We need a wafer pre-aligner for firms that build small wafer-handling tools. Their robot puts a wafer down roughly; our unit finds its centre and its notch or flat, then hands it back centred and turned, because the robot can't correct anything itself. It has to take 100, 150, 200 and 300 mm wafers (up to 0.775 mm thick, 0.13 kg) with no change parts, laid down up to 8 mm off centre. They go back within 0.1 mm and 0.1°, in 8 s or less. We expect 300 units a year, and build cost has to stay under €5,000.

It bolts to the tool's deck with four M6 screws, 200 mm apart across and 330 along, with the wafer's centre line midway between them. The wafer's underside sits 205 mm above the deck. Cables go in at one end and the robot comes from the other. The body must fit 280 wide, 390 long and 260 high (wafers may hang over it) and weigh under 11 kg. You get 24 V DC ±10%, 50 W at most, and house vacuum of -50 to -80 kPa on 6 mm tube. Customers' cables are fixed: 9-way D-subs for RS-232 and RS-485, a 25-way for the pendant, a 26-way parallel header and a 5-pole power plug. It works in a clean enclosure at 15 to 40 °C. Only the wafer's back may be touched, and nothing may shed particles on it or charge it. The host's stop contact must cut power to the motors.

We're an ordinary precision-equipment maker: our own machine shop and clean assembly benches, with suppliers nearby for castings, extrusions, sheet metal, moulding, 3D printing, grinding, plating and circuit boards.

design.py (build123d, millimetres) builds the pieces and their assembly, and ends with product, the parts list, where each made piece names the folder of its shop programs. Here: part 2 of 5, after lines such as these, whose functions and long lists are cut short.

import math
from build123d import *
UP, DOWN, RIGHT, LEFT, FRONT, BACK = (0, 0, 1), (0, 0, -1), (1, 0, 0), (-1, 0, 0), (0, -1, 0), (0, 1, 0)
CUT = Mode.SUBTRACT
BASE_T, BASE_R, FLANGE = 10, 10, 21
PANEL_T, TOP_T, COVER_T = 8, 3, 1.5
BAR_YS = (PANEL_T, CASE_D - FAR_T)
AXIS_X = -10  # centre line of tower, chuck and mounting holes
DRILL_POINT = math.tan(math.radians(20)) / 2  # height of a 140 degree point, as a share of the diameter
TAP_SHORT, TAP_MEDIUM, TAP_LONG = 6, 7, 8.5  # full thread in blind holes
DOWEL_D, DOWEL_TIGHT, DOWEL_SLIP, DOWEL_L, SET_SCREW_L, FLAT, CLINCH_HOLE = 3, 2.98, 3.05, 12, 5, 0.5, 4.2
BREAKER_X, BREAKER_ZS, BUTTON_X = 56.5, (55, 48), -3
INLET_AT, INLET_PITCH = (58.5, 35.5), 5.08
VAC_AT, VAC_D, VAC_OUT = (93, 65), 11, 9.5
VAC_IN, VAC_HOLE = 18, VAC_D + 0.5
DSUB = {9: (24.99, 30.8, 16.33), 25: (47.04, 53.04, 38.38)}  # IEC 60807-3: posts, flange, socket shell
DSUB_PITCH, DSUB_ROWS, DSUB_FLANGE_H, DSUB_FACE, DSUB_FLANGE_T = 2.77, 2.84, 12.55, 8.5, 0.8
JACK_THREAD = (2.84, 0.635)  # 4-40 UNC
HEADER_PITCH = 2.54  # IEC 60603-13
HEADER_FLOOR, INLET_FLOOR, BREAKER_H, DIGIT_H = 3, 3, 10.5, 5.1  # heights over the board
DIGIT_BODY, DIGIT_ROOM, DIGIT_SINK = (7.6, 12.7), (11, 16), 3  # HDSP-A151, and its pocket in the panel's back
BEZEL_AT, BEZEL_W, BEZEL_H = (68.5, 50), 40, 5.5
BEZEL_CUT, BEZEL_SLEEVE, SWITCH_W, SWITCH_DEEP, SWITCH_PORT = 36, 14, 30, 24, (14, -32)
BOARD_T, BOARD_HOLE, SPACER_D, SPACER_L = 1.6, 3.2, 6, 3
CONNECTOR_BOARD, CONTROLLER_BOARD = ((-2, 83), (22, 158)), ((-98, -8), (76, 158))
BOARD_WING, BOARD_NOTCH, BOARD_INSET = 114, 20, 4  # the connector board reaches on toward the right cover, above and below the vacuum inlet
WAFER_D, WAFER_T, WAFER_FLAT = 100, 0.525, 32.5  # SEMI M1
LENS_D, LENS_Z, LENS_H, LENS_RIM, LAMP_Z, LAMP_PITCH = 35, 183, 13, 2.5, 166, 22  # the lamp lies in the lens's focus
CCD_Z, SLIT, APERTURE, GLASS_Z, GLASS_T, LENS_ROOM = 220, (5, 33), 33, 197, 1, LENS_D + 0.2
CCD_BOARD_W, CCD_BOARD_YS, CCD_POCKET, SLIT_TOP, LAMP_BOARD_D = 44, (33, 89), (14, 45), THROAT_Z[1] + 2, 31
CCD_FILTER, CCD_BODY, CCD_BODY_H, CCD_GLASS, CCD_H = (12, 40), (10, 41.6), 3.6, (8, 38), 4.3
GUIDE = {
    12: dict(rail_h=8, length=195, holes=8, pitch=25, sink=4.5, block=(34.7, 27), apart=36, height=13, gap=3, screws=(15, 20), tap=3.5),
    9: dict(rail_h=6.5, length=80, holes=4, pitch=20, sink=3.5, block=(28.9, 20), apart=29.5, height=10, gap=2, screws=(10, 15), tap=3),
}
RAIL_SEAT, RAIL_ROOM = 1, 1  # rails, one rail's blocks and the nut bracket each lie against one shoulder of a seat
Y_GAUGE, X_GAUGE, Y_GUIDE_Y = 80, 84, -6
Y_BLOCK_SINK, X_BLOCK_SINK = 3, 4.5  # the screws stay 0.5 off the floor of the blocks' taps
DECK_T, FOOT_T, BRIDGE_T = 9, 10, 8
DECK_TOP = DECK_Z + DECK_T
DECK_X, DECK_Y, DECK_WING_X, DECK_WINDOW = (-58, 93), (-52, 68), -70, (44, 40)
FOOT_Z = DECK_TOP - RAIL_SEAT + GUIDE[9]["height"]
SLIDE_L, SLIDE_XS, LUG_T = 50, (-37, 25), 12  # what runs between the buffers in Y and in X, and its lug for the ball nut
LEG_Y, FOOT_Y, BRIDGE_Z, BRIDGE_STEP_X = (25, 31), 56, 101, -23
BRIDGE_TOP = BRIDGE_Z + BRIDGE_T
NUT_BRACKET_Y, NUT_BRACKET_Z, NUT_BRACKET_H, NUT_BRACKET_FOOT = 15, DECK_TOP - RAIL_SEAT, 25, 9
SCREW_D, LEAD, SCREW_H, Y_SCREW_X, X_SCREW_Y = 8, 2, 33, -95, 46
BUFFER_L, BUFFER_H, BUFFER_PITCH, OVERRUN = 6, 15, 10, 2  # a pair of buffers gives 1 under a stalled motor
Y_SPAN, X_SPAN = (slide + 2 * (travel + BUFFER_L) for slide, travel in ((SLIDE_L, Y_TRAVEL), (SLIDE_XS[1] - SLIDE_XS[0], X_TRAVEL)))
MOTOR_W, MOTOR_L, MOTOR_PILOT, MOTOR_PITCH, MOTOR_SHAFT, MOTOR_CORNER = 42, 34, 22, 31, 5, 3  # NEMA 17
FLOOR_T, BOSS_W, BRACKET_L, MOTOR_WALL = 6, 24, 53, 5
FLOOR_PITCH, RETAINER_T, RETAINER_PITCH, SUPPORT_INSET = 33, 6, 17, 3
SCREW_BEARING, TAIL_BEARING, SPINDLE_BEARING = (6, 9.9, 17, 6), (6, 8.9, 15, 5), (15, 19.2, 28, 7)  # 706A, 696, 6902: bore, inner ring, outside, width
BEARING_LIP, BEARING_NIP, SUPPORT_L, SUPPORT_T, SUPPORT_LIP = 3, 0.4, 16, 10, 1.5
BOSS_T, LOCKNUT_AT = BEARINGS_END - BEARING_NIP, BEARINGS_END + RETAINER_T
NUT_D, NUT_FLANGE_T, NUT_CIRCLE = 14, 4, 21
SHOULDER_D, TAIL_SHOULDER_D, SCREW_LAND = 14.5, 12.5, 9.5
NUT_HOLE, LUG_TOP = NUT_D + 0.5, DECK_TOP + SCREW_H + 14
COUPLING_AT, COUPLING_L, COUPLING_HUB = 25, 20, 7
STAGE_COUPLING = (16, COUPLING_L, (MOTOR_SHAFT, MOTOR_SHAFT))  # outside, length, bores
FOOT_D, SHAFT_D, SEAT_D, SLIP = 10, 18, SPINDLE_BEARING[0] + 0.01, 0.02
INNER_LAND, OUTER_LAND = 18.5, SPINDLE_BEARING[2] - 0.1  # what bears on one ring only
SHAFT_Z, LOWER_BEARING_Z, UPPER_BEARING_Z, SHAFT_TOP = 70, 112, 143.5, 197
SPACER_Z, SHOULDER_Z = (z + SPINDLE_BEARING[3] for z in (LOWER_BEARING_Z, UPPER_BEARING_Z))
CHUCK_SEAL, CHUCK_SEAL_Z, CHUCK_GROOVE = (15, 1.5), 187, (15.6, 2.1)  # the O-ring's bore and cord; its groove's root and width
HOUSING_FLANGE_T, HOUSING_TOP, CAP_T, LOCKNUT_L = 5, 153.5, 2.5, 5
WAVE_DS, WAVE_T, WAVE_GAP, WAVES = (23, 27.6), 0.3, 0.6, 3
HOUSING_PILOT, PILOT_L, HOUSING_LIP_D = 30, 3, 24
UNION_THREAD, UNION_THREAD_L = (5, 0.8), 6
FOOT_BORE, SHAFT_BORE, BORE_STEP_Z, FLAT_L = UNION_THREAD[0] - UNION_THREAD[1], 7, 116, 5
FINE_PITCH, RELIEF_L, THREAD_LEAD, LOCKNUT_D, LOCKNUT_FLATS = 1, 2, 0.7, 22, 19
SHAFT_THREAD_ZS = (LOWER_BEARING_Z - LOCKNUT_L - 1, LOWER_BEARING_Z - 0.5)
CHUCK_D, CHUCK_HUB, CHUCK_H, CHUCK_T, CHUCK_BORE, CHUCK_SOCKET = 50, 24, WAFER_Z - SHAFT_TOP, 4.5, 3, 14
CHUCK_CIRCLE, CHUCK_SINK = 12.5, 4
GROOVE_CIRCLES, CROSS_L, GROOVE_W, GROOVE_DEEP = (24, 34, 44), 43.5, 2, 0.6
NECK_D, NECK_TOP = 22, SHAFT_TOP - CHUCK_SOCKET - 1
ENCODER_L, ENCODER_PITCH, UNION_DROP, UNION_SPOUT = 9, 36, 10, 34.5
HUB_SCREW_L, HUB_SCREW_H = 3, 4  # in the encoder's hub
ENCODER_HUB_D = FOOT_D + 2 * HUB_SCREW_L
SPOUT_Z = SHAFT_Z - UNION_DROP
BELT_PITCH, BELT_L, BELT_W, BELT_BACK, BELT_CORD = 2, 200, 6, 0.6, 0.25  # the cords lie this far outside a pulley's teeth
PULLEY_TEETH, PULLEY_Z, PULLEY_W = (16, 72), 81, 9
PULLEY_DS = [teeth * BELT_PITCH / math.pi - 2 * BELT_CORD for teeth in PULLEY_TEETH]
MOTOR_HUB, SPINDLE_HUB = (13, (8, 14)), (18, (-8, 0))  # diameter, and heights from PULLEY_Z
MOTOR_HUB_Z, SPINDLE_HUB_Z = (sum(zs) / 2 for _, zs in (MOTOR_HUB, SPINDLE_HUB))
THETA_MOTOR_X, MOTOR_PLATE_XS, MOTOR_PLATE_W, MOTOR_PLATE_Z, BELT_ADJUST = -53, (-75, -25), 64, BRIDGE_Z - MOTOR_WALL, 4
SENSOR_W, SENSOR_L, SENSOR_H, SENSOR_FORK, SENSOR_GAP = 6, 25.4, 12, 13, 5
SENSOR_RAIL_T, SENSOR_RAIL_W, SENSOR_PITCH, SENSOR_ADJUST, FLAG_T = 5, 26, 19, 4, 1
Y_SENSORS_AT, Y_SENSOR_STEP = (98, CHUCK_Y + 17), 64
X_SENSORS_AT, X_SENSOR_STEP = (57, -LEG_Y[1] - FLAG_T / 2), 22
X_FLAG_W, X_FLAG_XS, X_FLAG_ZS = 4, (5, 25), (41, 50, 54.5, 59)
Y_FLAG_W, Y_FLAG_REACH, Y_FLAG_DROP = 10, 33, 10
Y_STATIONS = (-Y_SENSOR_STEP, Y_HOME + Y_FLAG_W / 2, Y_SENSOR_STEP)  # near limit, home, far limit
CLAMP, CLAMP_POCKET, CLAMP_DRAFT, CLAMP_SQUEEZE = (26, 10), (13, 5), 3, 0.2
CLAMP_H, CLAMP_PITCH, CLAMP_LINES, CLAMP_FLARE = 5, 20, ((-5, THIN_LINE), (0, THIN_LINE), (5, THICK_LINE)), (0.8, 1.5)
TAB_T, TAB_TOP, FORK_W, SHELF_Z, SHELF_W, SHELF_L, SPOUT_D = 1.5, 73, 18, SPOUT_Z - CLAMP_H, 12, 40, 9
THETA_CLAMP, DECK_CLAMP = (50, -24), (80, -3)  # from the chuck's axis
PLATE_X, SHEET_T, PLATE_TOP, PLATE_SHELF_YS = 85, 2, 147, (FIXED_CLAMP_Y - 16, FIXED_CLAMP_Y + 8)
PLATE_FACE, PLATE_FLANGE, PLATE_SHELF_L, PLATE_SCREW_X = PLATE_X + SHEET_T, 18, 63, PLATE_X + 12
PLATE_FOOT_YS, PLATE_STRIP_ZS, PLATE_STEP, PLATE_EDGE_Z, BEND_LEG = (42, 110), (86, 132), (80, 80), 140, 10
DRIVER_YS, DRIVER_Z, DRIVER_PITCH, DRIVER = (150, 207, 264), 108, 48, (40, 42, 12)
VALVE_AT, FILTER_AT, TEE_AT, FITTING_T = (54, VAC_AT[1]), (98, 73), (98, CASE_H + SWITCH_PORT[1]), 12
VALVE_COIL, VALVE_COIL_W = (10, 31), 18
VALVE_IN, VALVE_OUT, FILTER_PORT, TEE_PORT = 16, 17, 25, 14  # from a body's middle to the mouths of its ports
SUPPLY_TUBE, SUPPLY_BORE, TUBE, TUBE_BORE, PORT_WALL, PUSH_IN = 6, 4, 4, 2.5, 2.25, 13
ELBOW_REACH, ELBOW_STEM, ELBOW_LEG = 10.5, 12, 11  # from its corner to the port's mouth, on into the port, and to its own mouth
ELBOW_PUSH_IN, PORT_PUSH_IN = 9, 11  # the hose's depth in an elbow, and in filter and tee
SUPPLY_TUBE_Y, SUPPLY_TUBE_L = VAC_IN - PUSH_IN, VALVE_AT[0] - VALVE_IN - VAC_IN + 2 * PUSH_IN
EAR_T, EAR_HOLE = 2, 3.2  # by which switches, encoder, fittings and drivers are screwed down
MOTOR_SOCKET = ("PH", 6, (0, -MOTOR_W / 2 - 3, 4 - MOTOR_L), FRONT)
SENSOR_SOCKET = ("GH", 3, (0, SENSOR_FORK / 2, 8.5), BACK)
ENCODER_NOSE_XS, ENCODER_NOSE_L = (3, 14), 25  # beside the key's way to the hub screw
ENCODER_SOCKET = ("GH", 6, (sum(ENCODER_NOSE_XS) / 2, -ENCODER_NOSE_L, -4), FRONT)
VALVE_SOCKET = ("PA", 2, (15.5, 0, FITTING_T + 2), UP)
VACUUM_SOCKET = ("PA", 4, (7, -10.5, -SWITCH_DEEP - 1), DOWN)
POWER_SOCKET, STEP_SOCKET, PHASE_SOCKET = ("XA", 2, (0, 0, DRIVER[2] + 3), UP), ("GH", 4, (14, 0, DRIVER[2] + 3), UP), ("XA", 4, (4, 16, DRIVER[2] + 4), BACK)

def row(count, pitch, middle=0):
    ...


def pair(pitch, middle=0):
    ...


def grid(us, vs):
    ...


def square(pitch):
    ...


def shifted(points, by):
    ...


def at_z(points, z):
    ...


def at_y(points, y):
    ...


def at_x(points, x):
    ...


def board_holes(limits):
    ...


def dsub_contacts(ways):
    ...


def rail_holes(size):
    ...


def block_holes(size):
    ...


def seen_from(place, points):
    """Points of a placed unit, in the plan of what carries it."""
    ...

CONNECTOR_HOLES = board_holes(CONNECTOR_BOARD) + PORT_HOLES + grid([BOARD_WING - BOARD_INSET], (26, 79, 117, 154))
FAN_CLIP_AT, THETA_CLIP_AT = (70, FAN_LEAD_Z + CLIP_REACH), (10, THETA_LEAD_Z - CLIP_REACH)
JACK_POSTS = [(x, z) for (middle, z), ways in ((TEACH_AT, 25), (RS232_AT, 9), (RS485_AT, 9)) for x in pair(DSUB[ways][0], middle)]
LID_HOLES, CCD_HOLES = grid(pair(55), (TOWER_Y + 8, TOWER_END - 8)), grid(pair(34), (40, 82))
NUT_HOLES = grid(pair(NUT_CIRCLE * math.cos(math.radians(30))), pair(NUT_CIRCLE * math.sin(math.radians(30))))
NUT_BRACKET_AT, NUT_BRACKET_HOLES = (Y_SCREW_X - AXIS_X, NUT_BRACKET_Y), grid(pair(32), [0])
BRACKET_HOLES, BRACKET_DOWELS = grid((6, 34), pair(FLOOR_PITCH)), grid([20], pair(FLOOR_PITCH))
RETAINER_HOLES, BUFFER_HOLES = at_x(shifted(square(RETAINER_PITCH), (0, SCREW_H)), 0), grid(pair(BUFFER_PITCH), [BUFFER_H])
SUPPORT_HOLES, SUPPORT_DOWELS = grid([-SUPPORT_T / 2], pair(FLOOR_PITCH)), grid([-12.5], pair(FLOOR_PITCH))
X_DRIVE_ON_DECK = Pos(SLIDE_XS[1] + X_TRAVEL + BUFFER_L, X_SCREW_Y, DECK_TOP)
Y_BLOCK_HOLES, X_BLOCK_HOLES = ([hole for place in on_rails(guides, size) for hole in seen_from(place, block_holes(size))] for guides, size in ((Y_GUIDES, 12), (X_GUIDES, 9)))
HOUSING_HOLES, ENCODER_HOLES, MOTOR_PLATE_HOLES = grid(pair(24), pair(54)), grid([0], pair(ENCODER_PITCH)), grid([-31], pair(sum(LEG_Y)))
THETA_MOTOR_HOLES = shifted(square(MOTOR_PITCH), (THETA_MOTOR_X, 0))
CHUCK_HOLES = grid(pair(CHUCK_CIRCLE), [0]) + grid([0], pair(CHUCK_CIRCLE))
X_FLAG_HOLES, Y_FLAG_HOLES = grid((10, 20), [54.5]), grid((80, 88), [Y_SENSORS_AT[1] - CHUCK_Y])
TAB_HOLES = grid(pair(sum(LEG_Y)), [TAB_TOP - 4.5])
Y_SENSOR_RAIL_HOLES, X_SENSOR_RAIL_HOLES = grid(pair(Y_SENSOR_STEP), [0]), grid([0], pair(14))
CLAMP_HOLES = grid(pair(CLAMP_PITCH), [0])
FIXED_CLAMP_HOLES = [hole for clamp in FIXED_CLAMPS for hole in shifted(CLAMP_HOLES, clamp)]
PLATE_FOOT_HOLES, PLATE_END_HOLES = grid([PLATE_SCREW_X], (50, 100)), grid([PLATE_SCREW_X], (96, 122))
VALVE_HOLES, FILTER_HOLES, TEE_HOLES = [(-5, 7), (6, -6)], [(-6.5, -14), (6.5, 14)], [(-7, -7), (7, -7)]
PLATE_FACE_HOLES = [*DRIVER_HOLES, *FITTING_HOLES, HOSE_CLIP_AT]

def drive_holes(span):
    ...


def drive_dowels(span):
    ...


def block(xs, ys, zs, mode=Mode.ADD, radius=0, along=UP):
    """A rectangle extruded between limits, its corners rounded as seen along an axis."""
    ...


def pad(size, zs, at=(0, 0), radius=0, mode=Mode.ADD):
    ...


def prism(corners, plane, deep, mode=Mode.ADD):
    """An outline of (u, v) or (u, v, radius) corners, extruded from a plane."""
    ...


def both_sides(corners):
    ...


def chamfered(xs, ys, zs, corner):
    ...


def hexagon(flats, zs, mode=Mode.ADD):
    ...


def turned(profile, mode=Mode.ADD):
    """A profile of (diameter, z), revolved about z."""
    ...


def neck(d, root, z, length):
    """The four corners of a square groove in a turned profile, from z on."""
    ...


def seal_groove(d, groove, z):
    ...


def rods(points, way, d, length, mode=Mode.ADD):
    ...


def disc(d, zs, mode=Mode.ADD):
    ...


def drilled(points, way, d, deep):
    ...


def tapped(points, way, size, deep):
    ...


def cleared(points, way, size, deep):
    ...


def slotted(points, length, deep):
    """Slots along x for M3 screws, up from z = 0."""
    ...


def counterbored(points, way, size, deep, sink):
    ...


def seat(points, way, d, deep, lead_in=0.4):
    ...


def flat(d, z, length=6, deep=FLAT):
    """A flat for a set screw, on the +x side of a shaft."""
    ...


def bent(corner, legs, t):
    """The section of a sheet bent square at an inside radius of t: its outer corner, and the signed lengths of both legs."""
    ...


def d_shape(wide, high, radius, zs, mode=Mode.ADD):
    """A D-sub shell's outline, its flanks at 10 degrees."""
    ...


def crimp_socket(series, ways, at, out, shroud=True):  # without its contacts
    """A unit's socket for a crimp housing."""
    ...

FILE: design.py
def make_lamp_window():
    with BuildPart() as window:
        disc(LENS_D, (0, GLASS_T))
    return window.part


def make_lamp_board():
    with BuildPart() as board:
        disc(LAMP_BOARD_D, (0, BOARD_T))
        drilled([(x, 0, 0) for x in pair(LAMP_PITCH)], UP, BOARD_HOLE, BOARD_T)
    return board.part


def make_lamp():
    with BuildPart() as lamp:
        pad((3.2, 1.6), (0, 0.6))
        disc(1.4, (0.6, 1.1))
    return lamp.part


def make_ccd_board():
    with BuildPart() as board:
        block(pair(CCD_BOARD_W), CCD_BOARD_YS, (0, BOARD_T), radius=3)
        drilled(at_z(CCD_HOLES, 0), UP, BOARD_HOLE, BOARD_T)
    return board.part


def make_ccd():
    with BuildPart() as ccd:
        pad(CCD_BODY, (-CCD_BODY_H, 0))
        pad(CCD_GLASS, (-CCD_H, -CCD_BODY_H))
    return ccd.part


def make_ccd_filter():
    """Passes the lamp's red, keeps room light off the CCD, and seals the slit over the wafer."""
    with BuildPart() as glass:
        pad(CCD_FILTER, (0, GLASS_T))
    return glass.part


# ---------------------------------------------------------------- stages
def guide_rail(size):
    guide = GUIDE[size]
    with BuildPart() as rail:
        pad((guide["length"], size), (0, guide["rail_h"]))
        drilled([(-guide["length"] / 2, y, guide["rail_h"] - 2) for y in pair(size)], RIGHT, 1.6, guide["length"])
        holes = [(x, 0, guide["rail_h"]) for x in rail_holes(size)]
        drilled(holes, DOWN, 3.5, guide["rail_h"])
        drilled(holes, DOWN, 6, guide["sink"])
    return rail.part


def guide_block(size):
    guide = GUIDE[size]
    length, wide = guide["block"]
    with BuildPart() as runner:
        pad((length - 12, wide), (guide["gap"], guide["height"]))
        pad((length, wide - 0.6), (guide["gap"], guide["height"] - 0.4))
        pad((length, size + 0.06), (0, guide["rail_h"] + 0.03), mode=CUT)
        rods([(-length / 2, y, guide["rail_h"] - 2) for y in pair(size)], RIGHT, 1.54, length)
        drilled(at_z(block_holes(size), guide["height"]), DOWN, 3, guide["tap"])
    return runner.part


def make_y_rail():
    return guide_rail(12)


def make_y_block():
    return guide_block(12)


def make_x_rail():
    return guide_rail(9)


def make_x_block():
    return guide_block(9)


def make_y_carriage():
    (x0, x1), (y0, y1), (nut_x, nut_y) = DECK_X, DECK_Y, NUT_BRACKET_AT
    tab, seats, wide = nut_x - MOTOR_W / 2, (DECK_T - RAIL_SEAT, DECK_T), GUIDE[12]["block"][1]
    with BuildPart() as deck:
        prism([(x0, y0, 3), (x1, y0, 3), (x1, y1, 2), (DECK_WING_X, y1, 2), (DECK_WING_X, SLIDE_L, 5.5), (tab, SLIDE_L), (tab, 0, 3), (x0, 0, 5.5)], Plane.XY, DECK_T)
        pad(DECK_WINDOW, (0, DECK_T), radius=6, mode=CUT)
        for x, room in zip(pair(Y_GAUGE), (0, RAIL_ROOM)):
            block((x - wide / 2 - room, x + wide / 2 + RAIL_ROOM), DECK_Y, (0, RAIL_SEAT), CUT)
        for y in pair(X_GAUGE):
            pad((GUIDE[9]["length"] + 6, 9 + RAIL_ROOM), seats, (0, y + RAIL_ROOM / 2), 2.5, CUT)
        pad((MOTOR_W + 6, LUG_T + RAIL_ROOM), seats, (nut_x, nut_y + RAIL_ROOM / 2), 2.5, CUT)
        counterbored(at_z(Y_BLOCK_HOLES, DECK_T), DOWN, 3, DECK_T, Y_BLOCK_SINK)
        drilled(at_z(seen_from(X_DRIVE_ON_DECK, drive_holes(X_SPAN)) + shifted(NUT_BRACKET_HOLES, NUT_BRACKET_AT), 0), UP, 4, DECK_T)
        drilled(at_z(seen_from(X_DRIVE_ON_DECK, drive_dowels(X_SPAN)), 0), UP, DOWEL_TIGHT, DECK_T)
        small = grid(rail_holes(9), pair(X_GAUGE)) + Y_FLAG_HOLES + shifted(X_SENSOR_RAIL_HOLES, X_SENSORS_AT) + shifted(CLAMP_HOLES, DECK_CLAMP)
        drilled(at_z(small, 0), UP, 3, DECK_T)
    return deck.part


def make_nut_bracket():
    axis = BASE_T + SCREW_H - NUT_BRACKET_Z
    with BuildPart() as bracket:
        pad((MOTOR_W, LUG_T), (0, NUT_BRACKET_H))
        seat([(0, -LUG_T / 2, axis)], BACK, NUT_HOLE, LUG_T)
        tapped(at_y(shifted(NUT_HOLES, (0, axis)), -LUG_T / 2), BACK, 3, TAP_MEDIUM)
        counterbored(at_z(NUT_BRACKET_HOLES, NUT_BRACKET_H), DOWN, 4, NUT_BRACKET_H, NUT_BRACKET_H - NUT_BRACKET_FOOT)
    return bracket.part


def make_x_carriage():
    """A bridge on two feet, with the belt running between its legs; z is the height over the floor."""
    (inner, outer), (left, right), toe, axis = LEG_Y, SLIDE_XS, FOOT_Z + FOOT_T, DECK_TOP + SCREW_H
    heel, shoulder = FOOT_Z - RAIL_SEAT, (X_GAUGE - GUIDE[9]["block"][1]) / 2
    side = [(inner, BRIDGE_Z), (inner, heel), (FOOT_Y, heel), (FOOT_Y, toe), (outer, toe), (outer, BRIDGE_TOP)]
    with BuildPart() as bridge:
        prism(both_sides(side), Plane.YZ.offset(left), right - left)
        for ys in ((shoulder, FOOT_Y), (-FOOT_Y, RAIL_ROOM - shoulder)):
            block(SLIDE_XS, ys, (heel, FOOT_Z), CUT)
        block((left, BRIDGE_STEP_X), pair(2 * outer), (MOTOR_PLATE_Z, BRIDGE_TOP), CUT)
        prism([(left, inner), (0, inner), (0, outer), (left + LUG_T, outer, 6.2), (left + LUG_T, FOOT_Y), (left, FOOT_Y)], Plane.XY.offset(toe), LUG_TOP - toe)
        seat([(left, X_SCREW_Y, axis)], RIGHT, NUT_HOLE, LUG_T)
        drilled([(left, X_SCREW_Y + y, axis + z) for z, y in NUT_HOLES], RIGHT, 3, LUG_T)
        counterbored(at_z(X_BLOCK_HOLES, toe), DOWN, 3, FOOT_T, X_BLOCK_SINK)
        seat([(0, 0, BRIDGE_TOP)], DOWN, HOUSING_PILOT, BRIDGE_T)
        tapped(at_z(HOUSING_HOLES, BRIDGE_TOP) + at_z(MOTOR_PLATE_HOLES, MOTOR_PLATE_Z), DOWN, 3, TAP_SHORT)
        drilled(at_z(ENCODER_HOLES, BRIDGE_Z), UP, 3, BRIDGE_T)
        drilled(at_y(X_FLAG_HOLES, -outer) + at_y([THETA_CLIP_AT], inner), BACK, 3, outer - inner)
        tapped(at_x(TAB_HOLES, right), LEFT, 3, TAP_SHORT)
    return bridge.part


def make_motor_bracket():
    """The bearing seat is bored through the motor's register, in line with it; the retainer presses the matched outer rings together, which preloads the pair."""
    with BuildPart() as bracket:
        block((0, BRACKET_L), pair(MOTOR_W), (0, FLOOR_T))
        block((0, BOSS_T), pair(BOSS_W), (FLOOR_T, SCREW_H + BOSS_W / 2))
        block((BRACKET_L - MOTOR_WALL, BRACKET_L), pair(MOTOR_W), (FLOOR_T, SCREW_H + MOTOR_W / 2))
        seat([(BOSS_T, 0, SCREW_H)], LEFT, SCREW_BEARING[2], BOSS_T - BEARING_LIP)
        drilled([(0, 0, SCREW_H)], RIGHT, SHOULDER_D, BOSS_T)
        cleared(RETAINER_HOLES, RIGHT, 3, BOSS_T)
        seat([(BRACKET_L, 0, SCREW_H)], LEFT, MOTOR_PILOT, MOTOR_WALL)
        cleared(at_x(shifted(square(MOTOR_PITCH), (0, SCREW_H)), BRACKET_L), LEFT, 3, MOTOR_WALL)
        tapped(at_x(BUFFER_HOLES, 0), RIGHT, 3, TAP_SHORT)
        cleared(at_z(BRACKET_HOLES, 0), UP, 4, FLOOR_T)
        drilled(at_z(BRACKET_DOWELS, 0), UP, DOWEL_SLIP, FLOOR_T)
    return bracket.part


def make_support_block():
    with BuildPart() as support:
        block((-SUPPORT_L, 0), pair(MOTOR_W), (0, FLOOR_T))
        block((-SUPPORT_T, 0), pair(BOSS_W), (FLOOR_T, SCREW_H + BOSS_W / 2))
        seat([(0, 0, SCREW_H)], LEFT, TAIL_BEARING[2], SUPPORT_T - SUPPORT_LIP)
        drilled([(0, 0, SCREW_H)], LEFT, TAIL_SHOULDER_D, SUPPORT_T)
        tapped(at_x(BUFFER_HOLES, 0), LEFT, 3, TAP_SHORT)
        cleared(at_z(SUPPORT_HOLES, 0), UP, 4, FLOOR_T)
        drilled(at_z(SUPPORT_DOWELS, 0), UP, DOWEL_SLIP, FLOOR_T)
    return support.part


def make_bearing_retainer():
    """Stands clear of the boss. Its four screws take 0.6 N m and thread lock: 4 kN on the outer rings, and 190 MPa in its webs."""
    with BuildPart() as retainer:
        pad((BOSS_W, BOSS_W), (0, RETAINER_T), radius=2)
        disc(SHOULDER_D, (0, RETAINER_T), CUT)
        drilled(at_z(square(RETAINER_PITCH), 0), UP, 3, RETAINER_T)
    return retainer.part


def ring(bore, outside, length):
    with BuildPart() as sleeve:
        turned([(bore, 0), (outside, 0), (outside, length), (bore, length)])
    return sleeve.part


def make_screw_collar():
    """Brings the locknut out of the retainer, to where a spanner reaches it."""
    return ring(SCREW_BEARING[0] + 0.1, SCREW_LAND, RETAINER_T)


def ball_screw(span):  # without its ball track
    """z = 0 is the motor bracket's face."""
    far, tip, journal = -span - SUPPORT_INSET, COUPLING_AT + COUPLING_HUB, SCREW_BEARING[0]
    end, land = far - TAIL_BEARING[3] - 1, BEARING_LIP - 4
    with BuildPart() as screw:
        turned([(0, end), (journal - 0.8, end), (journal, end + 0.4), (journal, far), (SCREW_D, far), (SCREW_D, land),
                (SCREW_LAND, land), (SCREW_LAND, BEARING_LIP), (journal, BEARING_LIP), (journal, COUPLING_AT - 0.6),
                (MOTOR_SHAFT, COUPLING_AT - 0.1), (MOTOR_SHAFT, tip - 0.3), (MOTOR_SHAFT - 0.6, tip), (0, tip)])
        flat(MOTOR_SHAFT, COUPLING_AT + COUPLING_HUB / 2)
    return screw.part


def make_y_ball_screw():
    return ball_screw(Y_SPAN)


def make_x_ball_screw():
    return ball_screw(X_SPAN)


def make_ball_nut():
    with BuildPart() as nut:
        turned([(8.1, -LUG_T), (NUT_D, -LUG_T), (NUT_D, 0), (27, 0), (27, NUT_FLANGE_T), (8.1, NUT_FLANGE_T)])
        pad((30, 18), (-LUG_T, NUT_FLANGE_T), mode=Mode.INTERSECT)
        cleared(at_z(NUT_HOLES, 0), UP, 3, NUT_FLANGE_T)
    return nut.part


def inner_ring(bearing):  # bearings are two plain rings without their balls
    return ring(bearing[0], bearing[1], bearing[3])


def outer_ring(bearing):
    _, inner, outside, wide = bearing
    with BuildPart() as race:
        turned([(inner + 0.1, 0), (outside - 0.6, 0), (outside, 0.3), (outside, wide - 0.3), (outside - 0.6, wide), (inner + 0.1, wide)])
    return race.part


def make_stage_motor():
    """NEMA 17 frame; z = 0 is its mounting face, and the lead's socket looks toward -y."""
    with BuildPart() as motor:
        for zs, corner in (((-8, 0), MOTOR_CORNER), ((8 - MOTOR_L, -8), MOTOR_CORNER + 2), ((-MOTOR_L, 8 - MOTOR_L), MOTOR_CORNER)):
            chamfered(pair(MOTOR_W), pair(MOTOR_W), zs, corner)
        disc(MOTOR_PILOT - 0.04, (0, 2))
        crimp_socket(*MOTOR_SOCKET)
        disc(MOTOR_SHAFT + 0.06, (-MOTOR_L, 2), CUT)
        drilled(at_z(square(MOTOR_PITCH), 0), DOWN, 3, 4.5)
    return motor.part


def make_stage_motor_shaft():
    with BuildPart() as shaft:
        disc(MOTOR_SHAFT, (1 - MOTOR_L, 20))
        chamfer(shaft.edges().group_by(Axis.Z)[-1], 0.3)
        flat(MOTOR_SHAFT, 13, 14)
    return shaft.part


def slit_coupling(outside, length, bores):
    (low, high), relief = (bore + 0.03 for bore in bores), max(bores) + 0.6
    with BuildPart() as coupling:
        turned([(low, 0), (outside, 0), (outside, length), (high, length), (high, length - COUPLING_HUB),
                (relief, length - COUPLING_HUB), (relief, COUPLING_HUB), (low, COUPLING_HUB)])
        for z, side in zip(row(4, 1.4, length / 2), (1, -1, 1, -1)):
            block((-side * outside / 4, side * outside), pair(outside), pair(0.4, z), CUT)
        drilled([(0, 0, z) for z in pair(length - COUPLING_HUB, length / 2)], RIGHT, 3, outside)
    return coupling.part


def make_stage_coupling():
    return slit_coupling(*STAGE_COUPLING)


def make_buffer():
    with BuildPart() as buffer:
        turned([(0, -5), (3, -5), (3, 0), (8, 0), (8, BUFFER_L - 1), (6.5, BUFFER_L), (0, BUFFER_L)])
    return buffer.part


def sensor_rail(stations, slots):
    """Carries the optical switches; its slots let them be set along the travel."""
    with BuildPart() as rail:
        block((stations[0] - 4, stations[-1] + 4), pair(SENSOR_RAIL_W), (0, SENSOR_RAIL_T))
        drilled(at_z(grid(stations, pair(SENSOR_PITCH)), 0), UP, 3, SENSOR_RAIL_T)
        slotted(slots, SENSOR_ADJUST, SENSOR_RAIL_T)
    return rail.part


def make_y_sensor_rail():
    return sensor_rail(Y_STATIONS, Y_SENSOR_RAIL_HOLES)


def make_x_sensor_rail():
    return sensor_rail(pair(X_SENSOR_STEP), X_SENSOR_RAIL_HOLES)


def make_optical_switch():
    with BuildPart() as switch:
        pad((SENSOR_W, SENSOR_L), (0, EAR_T), radius=1)
        pad((SENSOR_W, SENSOR_FORK), (EAR_T, SENSOR_H))
        pad((SENSOR_W, SENSOR_GAP), (2 * EAR_T, SENSOR_H), mode=CUT)
        crimp_socket(*SENSOR_SOCKET, shroud=False)
        drilled([(0, y, 0) for y in pair(SENSOR_PITCH)], UP, EAR_HOLE, EAR_T)
    return switch.part


def make_y_flag():
    """z = 0 is the Y carriage's top."""
    blade = Y_SENSORS_AT[0] - AXIS_X + FLAG_T / 2
    with BuildPart() as flag:
        prism(bent((blade, FLAG_T), (-Y_FLAG_REACH, -Y_FLAG_DROP), FLAG_T), Plane.XZ.offset(-Y_FLAG_HOLES[0][1] - Y_FLAG_W / 2), Y_FLAG_W)
        cleared(at_z(Y_FLAG_HOLES, 0), UP, 3, FLAG_T)
    return flag.part


def make_x_flag():
    """Its arm steps down, clear of the spindle's rolling loop."""
    (near, far), (root, step), (tip, low, arm, top) = pair(X_FLAG_W, X_SENSORS_AT[0]), X_FLAG_XS, X_FLAG_ZS
    with BuildPart() as flag:
        prism([(root, low, 1), (near, low, 1), (near, tip), (far, tip), (far, arm, 1), (step, arm, 1), (step, top, 1), (root, top, 1)], Plane.XY, FLAG_T)
        cleared(at_z(X_FLAG_HOLES, 0), UP, 3, FLAG_T)
    return flag.part


# ---------------------------------------------------------------- spindle
def make_motor_plate():
    """Carries the theta motor beside the spindle; it slides on its slots to tension the belt."""
    with BuildPart() as plate:
        block(MOTOR_PLATE_XS, pair(MOTOR_PLATE_W), (0, MOTOR_WALL), radius=2)
        seat([(THETA_MOTOR_X, 0, MOTOR_WALL)], DOWN, MOTOR_PILOT, MOTOR_WALL)
        cleared(at_z(THETA_MOTOR_HOLES, 0), UP, 3, MOTOR_WALL)
        slotted(MOTOR_PLATE_HOLES, BELT_ADJUST, MOTOR_WALL)
    return plate.part


def pulley(k, bore, hub, flanged=False):
    hub_d, hub_zs = hub
    with BuildPart() as wheel:
        with BuildSketch():
            Circle(PULLEY_DS[k] / 2)
            with PolarLocations(PULLEY_DS[k] / 2 - 0.2, PULLEY_TEETH[k]):
                Circle(0.55, mode=CUT)
        extrude(amount=PULLEY_W)
        disc(hub_d, hub_zs)
        if flanged:
            disc(hub_d, (0, PULLEY_W - hub_zs[0]))
        disc(bore + 0.02, pair(4 * PULLEY_W), CUT)
        drilled([(0, 0, sum(hub_zs) / 2)], RIGHT, 3, hub_d)
    return wheel.part


def make_motor_pulley():
    return pulley(0, MOTOR_SHAFT, MOTOR_HUB, flanged=True)


def make_spindle_pulley():
    return pulley(1, FOOT_D - SLIP, SPINDLE_HUB)


def make_theta_belt():  # its back, without the teeth
    lean = (PULLEY_DS[1] - PULLEY_DS[0]) / 2 / THETA_MOTOR_X
    with BuildPart() as belt:
        with BuildSketch():
            for grow, mode in ((BELT_BACK, Mode.ADD), (0, CUT)):
                wheels = [(x, d / 2 + grow) for x, d in zip((THETA_MOTOR_X, 0), PULLEY_DS)]
                (a, b), (c, d) = ([(x + r * lean, side * r * math.sqrt(1 - lean ** 2)) for side in (1, -1)] for x, r in wheels)
                with BuildLine():
                    ThreePointArc(a, (THETA_MOTOR_X - wheels[0][1], 0), b)
                    Line(b, d)
                    ThreePointArc(d, (wheels[1][1], 0), c)
                    Line(c, a)
                make_face(mode=mode)
        extrude(amount=BELT_W / 2, both=True)
    return belt.part


def make_encoder():
    with BuildPart() as encoder:
        disc(29, (-ENCODER_L, 0))
        pad((ENCODER_PITCH + 6, 8), (-EAR_T, 0), radius=3)
        block(ENCODER_NOSE_XS, (-ENCODER_NOSE_L, 0), (-ENCODER_L, 0))
        crimp_socket(*ENCODER_SOCKET, shroud=False)
        disc(ENCODER_HUB_D + 0.4, (-ENCODER_L, 0), CUT)
        drilled([(0, 0, HUB_SCREW_H - ENCODER_L)], FRONT, EAR_HOLE, ENCODER_PITCH)
        drilled([(x, 0, 0) for x in pair(ENCODER_PITCH)], DOWN, EAR_HOLE, EAR_T)
    return encoder.part


def make_encoder_hub():
    with BuildPart() as hub:
        disc(ENCODER_HUB_D, (0, 2 * HUB_SCREW_H))
        disc(ENCODER_HUB_D + 0.3, (2 * HUB_SCREW_H - 2, 2 * HUB_SCREW_H))  # the code disc's seat
        disc(FOOT_D, (0, 2 * HUB_SCREW_H), CUT)
        drilled([(0, 0, HUB_SCREW_H)], RIGHT, 3, ENCODER_HUB_D)
    return hub.part


def make_union_rotor():
    with BuildPart() as rotor:
        disc(UNION_THREAD[0], (-8, 4))
        hexagon(8, (-4, 0))
        disc(TUBE_BORE, (-8, 4), CUT)
    return rotor.part


def make_union_body():
    with BuildPart() as body:
        disc(10.5, (-15.5, -4.2))
        rods([(0, 0, -UNION_DROP)], RIGHT, SPOUT_D, UNION_SPOUT)
        disc(5.06, (-12, -4.2), CUT)
        drilled([(0, 0, -UNION_DROP)], RIGHT, TUBE_BORE, UNION_SPOUT)
        drilled([(UNION_SPOUT, 0, -UNION_DROP)], LEFT, TUBE, PUSH_IN)
    return body.part


def make_union_tab():
    """Its fork keeps the rotary union from turning; its shelf carries the clamp for the spindle's lines."""
    face, shelf, under = SLIDE_XS[1], pair(SHELF_W, THETA_CLAMP[1]), SHELF_Z - TAB_T
    sheet = (face, face + TAB_T)
    with BuildPart() as tab:
        block(sheet, pair(2 * LEG_Y[1] + 1), (under + BEND_LEG, TAB_TOP), radius=1, along=RIGHT)
        block(sheet, pair(FORK_W), (SPOUT_Z - 3, TAB_TOP), radius=1, along=RIGHT)
        prism(bent((face, under), (SHELF_L, BEND_LEG), TAB_T), Plane.XZ.offset(-shelf[1]), shelf[1] - shelf[0])
        block(sheet, pair(SPOUT_D + 0.3), (SPOUT_Z - SPOUT_D, SPOUT_Z + 6), CUT, SPOUT_D / 2, RIGHT)
        cleared(at_x(TAB_HOLES, face), RIGHT, 3, TAB_T)
        drilled(at_z(shifted(CLAMP_HOLES, THETA_CLAMP), SHELF_Z), DOWN, CLINCH_HOLE, TAB_T)
    return tab.part

def make_spindle_housing():
    """z = 0 is its seat on the X carriage. One bore takes both bearings, and the lower one stands on its lip."""
    top, lip, pilot = HOUSING_TOP - BRIDGE_TOP, LOWER_BEARING_Z - BRIDGE_TOP, HOUSING_PILOT - 0.03
    with BuildPart() as housing:
        pad((MOTOR_W, 2 * LEG_Y[1]), (0, HOUSING_FLANGE_T), radius=3)
        chamfered(pair(MOTOR_W), pair(MOTOR_W), (HOUSING_FLANGE_T, top), MOTOR_CORNER)
        turned([(0, -PILOT_L), (pilot - 0.8, -PILOT_L), (pilot, 0.4 - PILOT_L), (pilot, 0), (0, 0)])
        seat([(0, 0, top)], DOWN, SPINDLE_BEARING[2], top - lip)
        disc(HOUSING_LIP_D, (-PILOT_L, lip), CUT)
        cleared(at_z(HOUSING_HOLES, 0), UP, 3, HOUSING_FLANGE_T)
        tapped(at_z(square(MOTOR_PITCH), top), DOWN, 3, TAP_MEDIUM)
    return housing.part


def make_spindle_cap():
    """Its pilot presses the wave washer; its neck rises through the slot and guards the turning shaft."""
    pilot, top, bore = SHOULDER_Z + WAVE_GAP - HOUSING_TOP, NECK_TOP - HOUSING_TOP, SHAFT_D + 0.6
    with BuildPart() as cap:
        chamfered(pair(MOTOR_W), pair(MOTOR_W), (0, CAP_T), MOTOR_CORNER)
        turned([(0, pilot), (OUTER_LAND - 0.6, pilot), (OUTER_LAND, pilot + 0.3), (OUTER_LAND, CAP_T), (NECK_D, CAP_T), (NECK_D, top - 0.5), (NECK_D - 1, top), (0, top)])
        disc(bore, (pilot, top), CUT)
        cleared(at_z(square(MOTOR_PITCH), 0), UP, 3, CAP_T)
    return cap.part


def make_spindle_shaft():
    """z is the height over the floor. One piece from the rotary union to the chuck; its bearing seat and its top face are ground."""
    major, (start, end) = SPINDLE_BEARING[0], SHAFT_THREAD_ZS
    foot, spigot = FOOT_D - SLIP, SHAFT_D - SLIP
    with BuildPart() as shaft:
        turned([(FOOT_BORE, SHAFT_Z), (foot - 0.6, SHAFT_Z), (foot, SHAFT_Z + 0.3), (foot, start), (major - 2 * THREAD_LEAD, start), (major, start + THREAD_LEAD),
                *neck(major, major - 1.6, end, RELIEF_L)[:3], (SEAT_D, end + RELIEF_L), *neck(SEAT_D, major - 0.5, SHOULDER_Z - RELIEF_L, RELIEF_L)[:3], (spigot, SHOULDER_Z),
                *seal_groove(spigot, CHUCK_GROOVE, CHUCK_SEAL_Z), (spigot, SHAFT_TOP - 0.3), (spigot - 0.6, SHAFT_TOP),
                (SHAFT_BORE, SHAFT_TOP), (SHAFT_BORE, BORE_STEP_Z), (FOOT_BORE, BORE_STEP_Z - DRILL_POINT * (SHAFT_BORE - FOOT_BORE))])
        drilled([(0, 0, SHAFT_Z)], UP, UNION_THREAD[0], UNION_THREAD_L)
        tapped(at_z(CHUCK_HOLES, SHAFT_TOP), DOWN, 3, TAP_SHORT)
        flat(FOOT_D, PULLEY_Z + SPINDLE_HUB_Z, FLAT_L)
    return shaft.part


def make_inner_spacer():
    return ring(SPINDLE_BEARING[0] + 0.1, INNER_LAND, UPPER_BEARING_Z - SPACER_Z)


def make_spindle_locknut():
    bore, land = SPINDLE_BEARING[0], LOCKNUT_L - 1
    with BuildPart() as nut:
        turned([(bore, 0), (LOCKNUT_D, 0), (LOCKNUT_D, land), (INNER_LAND, land), (INNER_LAND, LOCKNUT_L), (bore, LOCKNUT_L)])
        pad((LOCKNUT_FLATS, 2 * LOCKNUT_D), (0, LOCKNUT_L), mode=Mode.INTERSECT)
    return nut.part


def make_wave_washer():
    """Presses the upper bearing's outer ring down, at 670 MPa in its waves; the load passes through both rows of balls to the housing's lip."""
    rise, turns = WAVE_GAP + 0.2 - WAVE_T, [math.radians(turn) for turn in range(0, 360, 15)]
    rims = [Spline(*[(d / 2 * math.cos(a), d / 2 * math.sin(a), rise * math.sin(WAVES * a / 2) ** 2) for a in turns], periodic=True) for d in WAVE_DS]
    with BuildPart() as washer:
        add(Solid.extrude(Face.make_surface_from_curves(*(rim.edge() for rim in rims)), (0, 0, WAVE_T)))
    return washer.part


def make_chuck():
    """z = 0 is its seat on the shaft's top face. Three ring grooves and a cross lie inside the sealing land; the skirt seals below the screws."""
    top, skirt, floor = CHUCK_H, -CHUCK_SOCKET, CHUCK_H - GROOVE_DEEP
    with BuildPart() as chuck:
        turned([(SHAFT_D + 1.2, skirt), (CHUCK_HUB - 1, skirt), (CHUCK_HUB, skirt + 0.5), (CHUCK_HUB, top - CHUCK_T - 1), (CHUCK_HUB + 2, top - CHUCK_T),
                (CHUCK_D, top - CHUCK_T), (CHUCK_D, top - 0.3), (CHUCK_D - 0.6, top), (CHUCK_BORE, top), (CHUCK_BORE, 0), (SHAFT_D, 0), (SHAFT_D, skirt + 1.6)])
        with BuildSketch(Plane.XY.offset(floor)):
            for d in reversed(GROOVE_CIRCLES):
                Circle((d + GROOVE_W) / 2)
                Circle((d - GROOVE_W) / 2, mode=CUT)
            for turn in (0, 90):
                SlotCenterToCenter(CROSS_L, GROOVE_W, rotation=turn)
        extrude(amount=GROOVE_DEEP, mode=CUT)
        counterbored(at_z(CHUCK_HOLES, top), DOWN, 3, top, CHUCK_SINK)
    return chuck.part


def make_wafer():
    with BuildPart() as wafer:
        disc(WAFER_D, (0, WAFER_T))
        block((math.sqrt(WAFER_D ** 2 - WAFER_FLAT ** 2) / 2, WAFER_D), pair(WAFER_D), (0, WAFER_T), CUT)
    return wafer.part


# ---------------------------------------------------------------- boards and connectors
def make_connector_board():
    ((left, right), (low, top)), tip, (under, over) = CONNECTOR_BOARD, BOARD_WING, pair(BOARD_NOTCH, VAC_AT[1])
    corners = ((left, low), (tip, low), (tip, under), (right, under), (right, over), (tip, over), (tip, top), (left, top))
    with BuildPart() as board:
        prism([(*corner, 2) for corner in corners], Plane.XY, BOARD_T)
        drilled(at_z(CONNECTOR_HOLES + JACK_POSTS, 0), UP, BOARD_HOLE, BOARD_T)
    return board.part


def make_controller_board():
    with BuildPart() as board:
        block(*CONTROLLER_BOARD, (0, BOARD_T), radius=2)
        drilled(at_z(board_holes(CONTROLLER_BOARD), 0), UP, BOARD_HOLE, BOARD_T)
    return board.part


def make_board_spacer():
    return ring(BOARD_HOLE, SPACER_D, SPACER_L)


def dsub_shell(ways, grow):
    posts, flange, wide = DSUB[ways]
    under = DSUB_FACE - DSUB_FLANGE_T
    with BuildPart() as shell:
        pad((flange, DSUB_FLANGE_H), (under, DSUB_FACE), radius=1)
        d_shape(wide + grow + 1.2, 9.1 + grow, 3.1 + grow / 2, (DSUB_FACE, DSUB_FACE + 0.5))
        d_shape(wide + grow, 7.9 + grow, 2.5 + grow / 2, (DSUB_FACE, DSUB_FACE + 6))
        d_shape(wide + grow - 1, 6.9 + grow, 2 + grow / 2, (under, DSUB_FACE + 6), CUT)
        drilled([(x, 0, under) for x in pair(posts)], UP, 3.05, DSUB_FLANGE_T)
    return shell.part


def dsub_insert(ways, sockets):
    posts, flange, wide = DSUB[ways]
    under, grow = DSUB_FACE - DSUB_FLANGE_T, 0 if sockets else 1.6
    with BuildPart() as insert:
        pad((flange, DSUB_FLANGE_H), (0, under), radius=1)
        d_shape(wide + grow - 1, 6.9 + grow, 2 + grow / 2, (under, DSUB_FACE + (6.1 if sockets else 0)))
        drilled([(x, 0, under) for x in pair(posts)], DOWN, JACK_THREAD[0], 6)
        # Soldered pegs take the plug's pull and earth the shell
        rods([(x, 0, 0) for x in pair(posts)], DOWN, BOARD_HOLE - 0.2, BOARD_T + 1.4)
        if sockets:
            drilled(at_z(dsub_contacts(ways), DSUB_FACE), UP, 1.2, 7)
    return insert.part


def make_teaching_shell():
    return dsub_shell(25, 0)


def make_teaching_insert():
    return dsub_insert(25, True)


def make_rs485_shell():
    return dsub_shell(9, 0)


def make_rs485_insert():
    return dsub_insert(9, True)


def make_rs232_shell():
    return dsub_shell(9, 1.6)


def make_rs232_insert():
    return dsub_insert(9, False)


def contact_pin(d, length):
    with BuildPart() as pin:
        turned([(0, 0), (d, 0), (d, length - d / 2), (d / 2, length), (0, length)])
    return pin.part


def make_jack_post():
    """4-40 UNC inside and out."""
    with BuildPart() as post:
        hexagon(4.75, (0, 5.5))
        turned([(0, 0), (6, 0), (6, 4.9), (4.4, 5.5), (0, 5.5)], Mode.INTERSECT)
        disc(JACK_THREAD[0], (-5, 0))
        seat([(0, 0, 5.5)], DOWN, 2.4, 4.5, 0.3)
    return post.part


def make_parallel_header():
    with BuildPart() as header:
        pad((50.8, 8.6), (0, 13))
        pad((38.4, 6.4), (HEADER_FLOOR, 13), mode=CUT)
        pad((4.2, 2), (5, 13), (0, 4), mode=CUT)
        for side in (-1, 1):
            pad((3.5, 2), (12.2, 13), (side * 12, 4), mode=CUT)
            latch = [(19.4, 13), (25, 13), (24, 17), (22.4, 18), (17, 18), (17, 16), (19.4, 15.5)]
            prism([(side * x, z) for x, z in latch], Plane.XZ.offset(-2.2), 4.4)
            for x in row(5, 1, side * 19.7):
                pad((0.5, 4.4), (18, 18.3), (x, 0))
    return header.part


def make_power_inlet():
    with BuildPart() as inlet:
        pad((28.5, 10), (0, 13.5), radius=0.4)
        pad((26, 4), (INLET_FLOOR, 13.5), mode=CUT)
        drilled([(x, -1, INLET_FLOOR) for x in row(5, INLET_PITCH)], UP, 4.8, 11)
        for x in (-8.2, 6.8):
            pad((3.8, 2.6), (0, 13.5), (x, 6.3))
            pad((2, 4.4), (INLET_FLOOR, 13.5), (x, 3.9), mode=CUT)
    return inlet.part


def make_breaker():
    with BuildPart() as breaker:
        pad((18, 6.7), (0, BREAKER_H))
        chamfer(breaker.edges().group_by(Axis.Z)[-1], 0.3)
        drilled([(BUTTON_X, 0, BREAKER_H)], DOWN, 2.6, 3)
        drilled([(1, 0, BREAKER_H)], DOWN, 2.6, 0.4)
    return breaker.part


def make_breaker_button():
    with BuildPart() as button:
        turned([(0, -3), (2.2, -3), (2.2, 1.7), (1.6, 2), (0, 2)])
    return button.part


def make_status_digit():
    with BuildPart() as digit:
        pad(DIGIT_BODY, (0, DIGIT_H))
    return digit.part


def make_digit_segments():
    lean = math.tan(math.radians(8))
    with BuildPart() as segments:
        for wide, (low, top), mode in ((4.2, (-3.8, 3.8), Mode.ADD), (2.6, (0.4, 3), CUT), (2.6, (-3, -0.4), CUT)):
            corners = [(-wide / 2, low), (wide / 2, low), (wide / 2, top), (-wide / 2, top)]
            prism([(x + y * lean, y) for x, y in corners], Plane.XY, 0.1, mode)
    return segments.part


def make_setting_switch():
    with BuildPart() as switch:
        pad((21.9, 6.7), (0, 3))
        for x in row(8, HEADER_PITCH):
            pad((1.2, 1.2), (3, 3.8), (x, 1))
    return switch.part


# ---------------------------------------------------------------- vacuum circuit, drivers and clamps
def make_vacuum_inlet():
    """Bulkhead push-in union for 6 mm tube; z = 0 is the panel's face."""
    with BuildPart() as union:
        hexagon(14, (0, 3))
        turned([(0, 0), (17, 0), (17, 2.2), (14, 3), (0, 3)], Mode.INTERSECT)
        disc(VAC_D, (-VAC_IN, VAC_OUT))
        for z in row(6, 0.75, 5.8):
            turned([(VAC_D + 0.2, z - 0.3), (VAC_D + 0.2, z + 0.3), (VAC_D - 0.7, z)], CUT)
        disc(4.5, (-VAC_IN, VAC_OUT), CUT)
        disc(SUPPLY_TUBE, (-3, VAC_OUT), CUT)
        disc(SUPPLY_TUBE, (-VAC_IN, -SUPPLY_TUBE_Y), CUT)
        disc(8, (VAC_OUT - 2, VAC_OUT), CUT)
        disc(8.8, (VAC_OUT - 3, VAC_OUT - 2), CUT)
    return union.part


def make_release_ring():
    with BuildPart() as button:
        turned([(6.1, -3), (8.8, -3), (8.8, -2), (8, -2), (8, 0.8), (10, 0.8), (10, 1.8), (9.4, 2.2), (6.6, 2.2), (6.1, 1.8)])
    return button.part


def make_supply_tube():
    """Pushed home in the inlet and in the valve, which lie in line."""
    return ring(SUPPLY_BORE, SUPPLY_TUBE, SUPPLY_TUBE_L)


def thin_nut(size, flats, high):
    with BuildPart() as nut:
        hexagon(flats, (0, high))
        turned([(size, 0), (flats, 0), (flats + 3, 0.9), (flats + 3, high - 0.9), (flats, high), (size, high)], Mode.INTERSECT)
    return nut.part


def make_switch_bezel():
    """z = 0 is the top plate's face."""
    sleeve = BEZEL_CUT - 0.2
    with BuildPart() as bezel:
        pad((BEZEL_W, BEZEL_W), (0, BEZEL_H), radius=2.5)
        chamfer(bezel.edges().group_by(Axis.Z)[-1], 1.2)
        for y in pair(BEZEL_W):
            pad((17.6, 2), (0, 1.8), (0, y), mode=CUT)
            for x in pair(17.6) + pair(31.4):
                pad((1, 2), (0, BEZEL_H), (x, y), mode=CUT)
        # Sleeve with two spring catches
        pad((sleeve, sleeve), (-BEZEL_SLEEVE, 0), radius=2)
        for side in (-1, 1):
            barb = [(sleeve / 2, -TOP_T), (sleeve / 2 + 0.6, -TOP_T), (sleeve / 2, -TOP_T - 3)]
            prism([(side * x, z) for x, z in barb], Plane.XZ.offset(-4), 8)
            block((side * (sleeve / 2 - 2), side * (sleeve / 2 - 1)), pair(10), (-12, -0.5), CUT)
            block((side * (sleeve / 2 - 2), side * BEZEL_W), pair(10), (-1.5, -0.5), CUT)
            for y in pair(9):
                block((side * (sleeve / 2 - 2), side * BEZEL_W), pair(1, y), (-12, -0.5), CUT)
        pad((SWITCH_W, SWITCH_W), (-BEZEL_SLEEVE, BEZEL_H), radius=1, mode=CUT)
    return bezel.part


def make_vacuum_switch():
    (reach, port), face = SWITCH_PORT, BEZEL_H - 0.8
    with BuildPart() as switch:
        pad((SWITCH_W, SWITCH_W), (-SWITCH_DEEP, face), radius=1)
        pad((24, 13), (face - 0.4, face), (0, 5), 1, CUT)
        for x in row(3, 8.5):
            pad((6.5, 4.5), (face, face + 0.6), (x, -8.5), 1.5)
        disc(10, (port - 5, -SWITCH_DEEP))
        rods([(0, 0, port)], RIGHT, 9, reach)
        drilled([(reach, 0, port)], LEFT, TUBE, 12)
        crimp_socket(*VACUUM_SOCKET)
    return switch.part


def make_vacuum_valve():
    axis, ports = FITTING_T / 2, ((LEFT, SUPPLY_TUBE, VALVE_IN), (FRONT, TUBE, VALVE_OUT))
    with BuildPart() as valve:
        pad((20, 22), (0, FITTING_T), radius=1)
        block(VALVE_COIL, pair(VALVE_COIL_W), (0.5, FITTING_T - 0.5), radius=1)
        crimp_socket(*VALVE_SOCKET)
        for way, tube, reach in ports:
            rods([(0, 0, axis)], way, tube + 2 * PORT_WALL, reach)
        for way, _, reach in ports:
            drilled([(0, 0, axis)], way, TUBE, reach)
        drilled([(-VALVE_IN, 0, axis)], RIGHT, SUPPLY_TUBE, PUSH_IN)
        drilled([(2, 11, axis)], FRONT, 3, 3)
        drilled(at_z(VALVE_HOLES, 0), UP, EAR_HOLE, FITTING_T)
    return valve.part


def make_vacuum_filter():
    with BuildPart() as case:
        pad((19, 38), (0, FITTING_T), radius=2)
        for d, mode in ((TUBE + 2 * PORT_WALL, Mode.ADD), (TUBE, CUT)):
            rods([(0, -FILTER_PORT, FITTING_T / 2)], BACK, d, 2 * FILTER_PORT, mode)
        drilled(at_z(FILTER_HOLES, 0), UP, EAR_HOLE, FITTING_T)
    return case.part


def make_vacuum_tee():
    axis = FITTING_T / 2
    with BuildPart() as tee:
        block(pair(20), (-10, 5), (0, FITTING_T), radius=3)
        for d, mode in ((TUBE + 2 * PORT_WALL, Mode.ADD), (TUBE, CUT)):
            rods([(-TEE_PORT, 0, axis)], RIGHT, d, 2 * TEE_PORT, mode)
            rods([(0, 0, axis)], FRONT, d, TEE_PORT, mode)
        drilled(at_z(TEE_HOLES, 0), UP, EAR_HOLE, FITTING_T)
    return tee.part


def make_plug_in_elbow():
    """Its stem, along z, goes into a push-in port, so that the tube leaves square to it without a bend."""
    body = TUBE + 2 * PORT_WALL
    with BuildPart() as elbow:
        disc(body, pair(body + 1))
        rods([(0, 0, 0)], RIGHT, body - 0.5, ELBOW_LEG)
        disc(TUBE, (0, ELBOW_REACH + ELBOW_STEM))
        disc(TUBE_BORE, (-TUBE / 2, ELBOW_REACH + ELBOW_STEM), CUT)
        drilled([(0, 0, 0)], RIGHT, TUBE_BORE + 0.5, ELBOW_LEG)
        drilled([(ELBOW_LEG, 0, 0)], LEFT, TUBE, ELBOW_PUSH_IN)
    return elbow.part


def make_driver():
    with BuildPart() as driver:
        pad((DRIVER_PITCH + 7, DRIVER[1]), (0, EAR_T), radius=2)
        pad(DRIVER, (EAR_T, DRIVER[2]), radius=1)
        for socket in (POWER_SOCKET, STEP_SOCKET, PHASE_SOCKET):
            crimp_socket(*socket)
        cleared([(x, 0, 0) for x in pair(DRIVER_PITCH)], UP, 3, EAR_T)
    return driver.part


def make_driver_plate():
    """Parts the stages from the drivers and the vacuum circuit: a foot, an end flange and a shelf for the fixed clamps."""
    end, foot, strip, shelf = BAR_YS[1], PLATE_FOOT_YS, PLATE_STRIP_ZS, PLATE_SHELF_YS
    low, far, (step_y, step_z) = BASE_T + BEND_LEG, end - BEND_LEG, PLATE_STEP
    outline = [(foot[0], low), (foot[1], low), (foot[1], strip[0], 4), (far, strip[0]), (far, strip[1]), (shelf[1], strip[1], 2),
               (shelf[1], PLATE_EDGE_Z), (step_y, PLATE_EDGE_Z, 3), (step_y, step_z, 4), (foot[0], step_z, 3)]
    with BuildPart() as plate:
        prism(outline, Plane.YZ.offset(PLATE_X), SHEET_T)
        prism(bent((PLATE_X, BASE_T), (PLATE_FLANGE, BEND_LEG), SHEET_T), Plane.XZ.offset(-foot[1]), foot[1] - foot[0])
        prism(bent((PLATE_X, end), (PLATE_FLANGE, -BEND_LEG), SHEET_T), Plane.XY.offset(strip[0]), strip[1] - strip[0])
        prism(bent((PLATE_FACE, PLATE_TOP), (-PLATE_SHELF_L, PLATE_EDGE_Z - PLATE_TOP), SHEET_T), Plane.XZ.offset(-shelf[1]), shelf[1] - shelf[0])
        cleared(at_z(PLATE_FOOT_HOLES, BASE_T), UP, 3, SHEET_T)
        drilled(at_x(PLATE_FACE_HOLES, PLATE_X), RIGHT, CLINCH_HOLE, SHEET_T)
        drilled(at_y(PLATE_END_HOLES, end), FRONT, CLINCH_HOLE, SHEET_T)
        drilled(at_z(FIXED_CLAMP_HOLES, PLATE_TOP), DOWN, CLINCH_HOLE, SHEET_T)
    return plate.part


def clamp_body():
    with BuildPart() as body:
        with BuildSketch():
            RectangleRounded(*CLAMP, 1.5)
        extrude(amount=-CLAMP_H, taper=CLAMP_DRAFT)
    return body.part
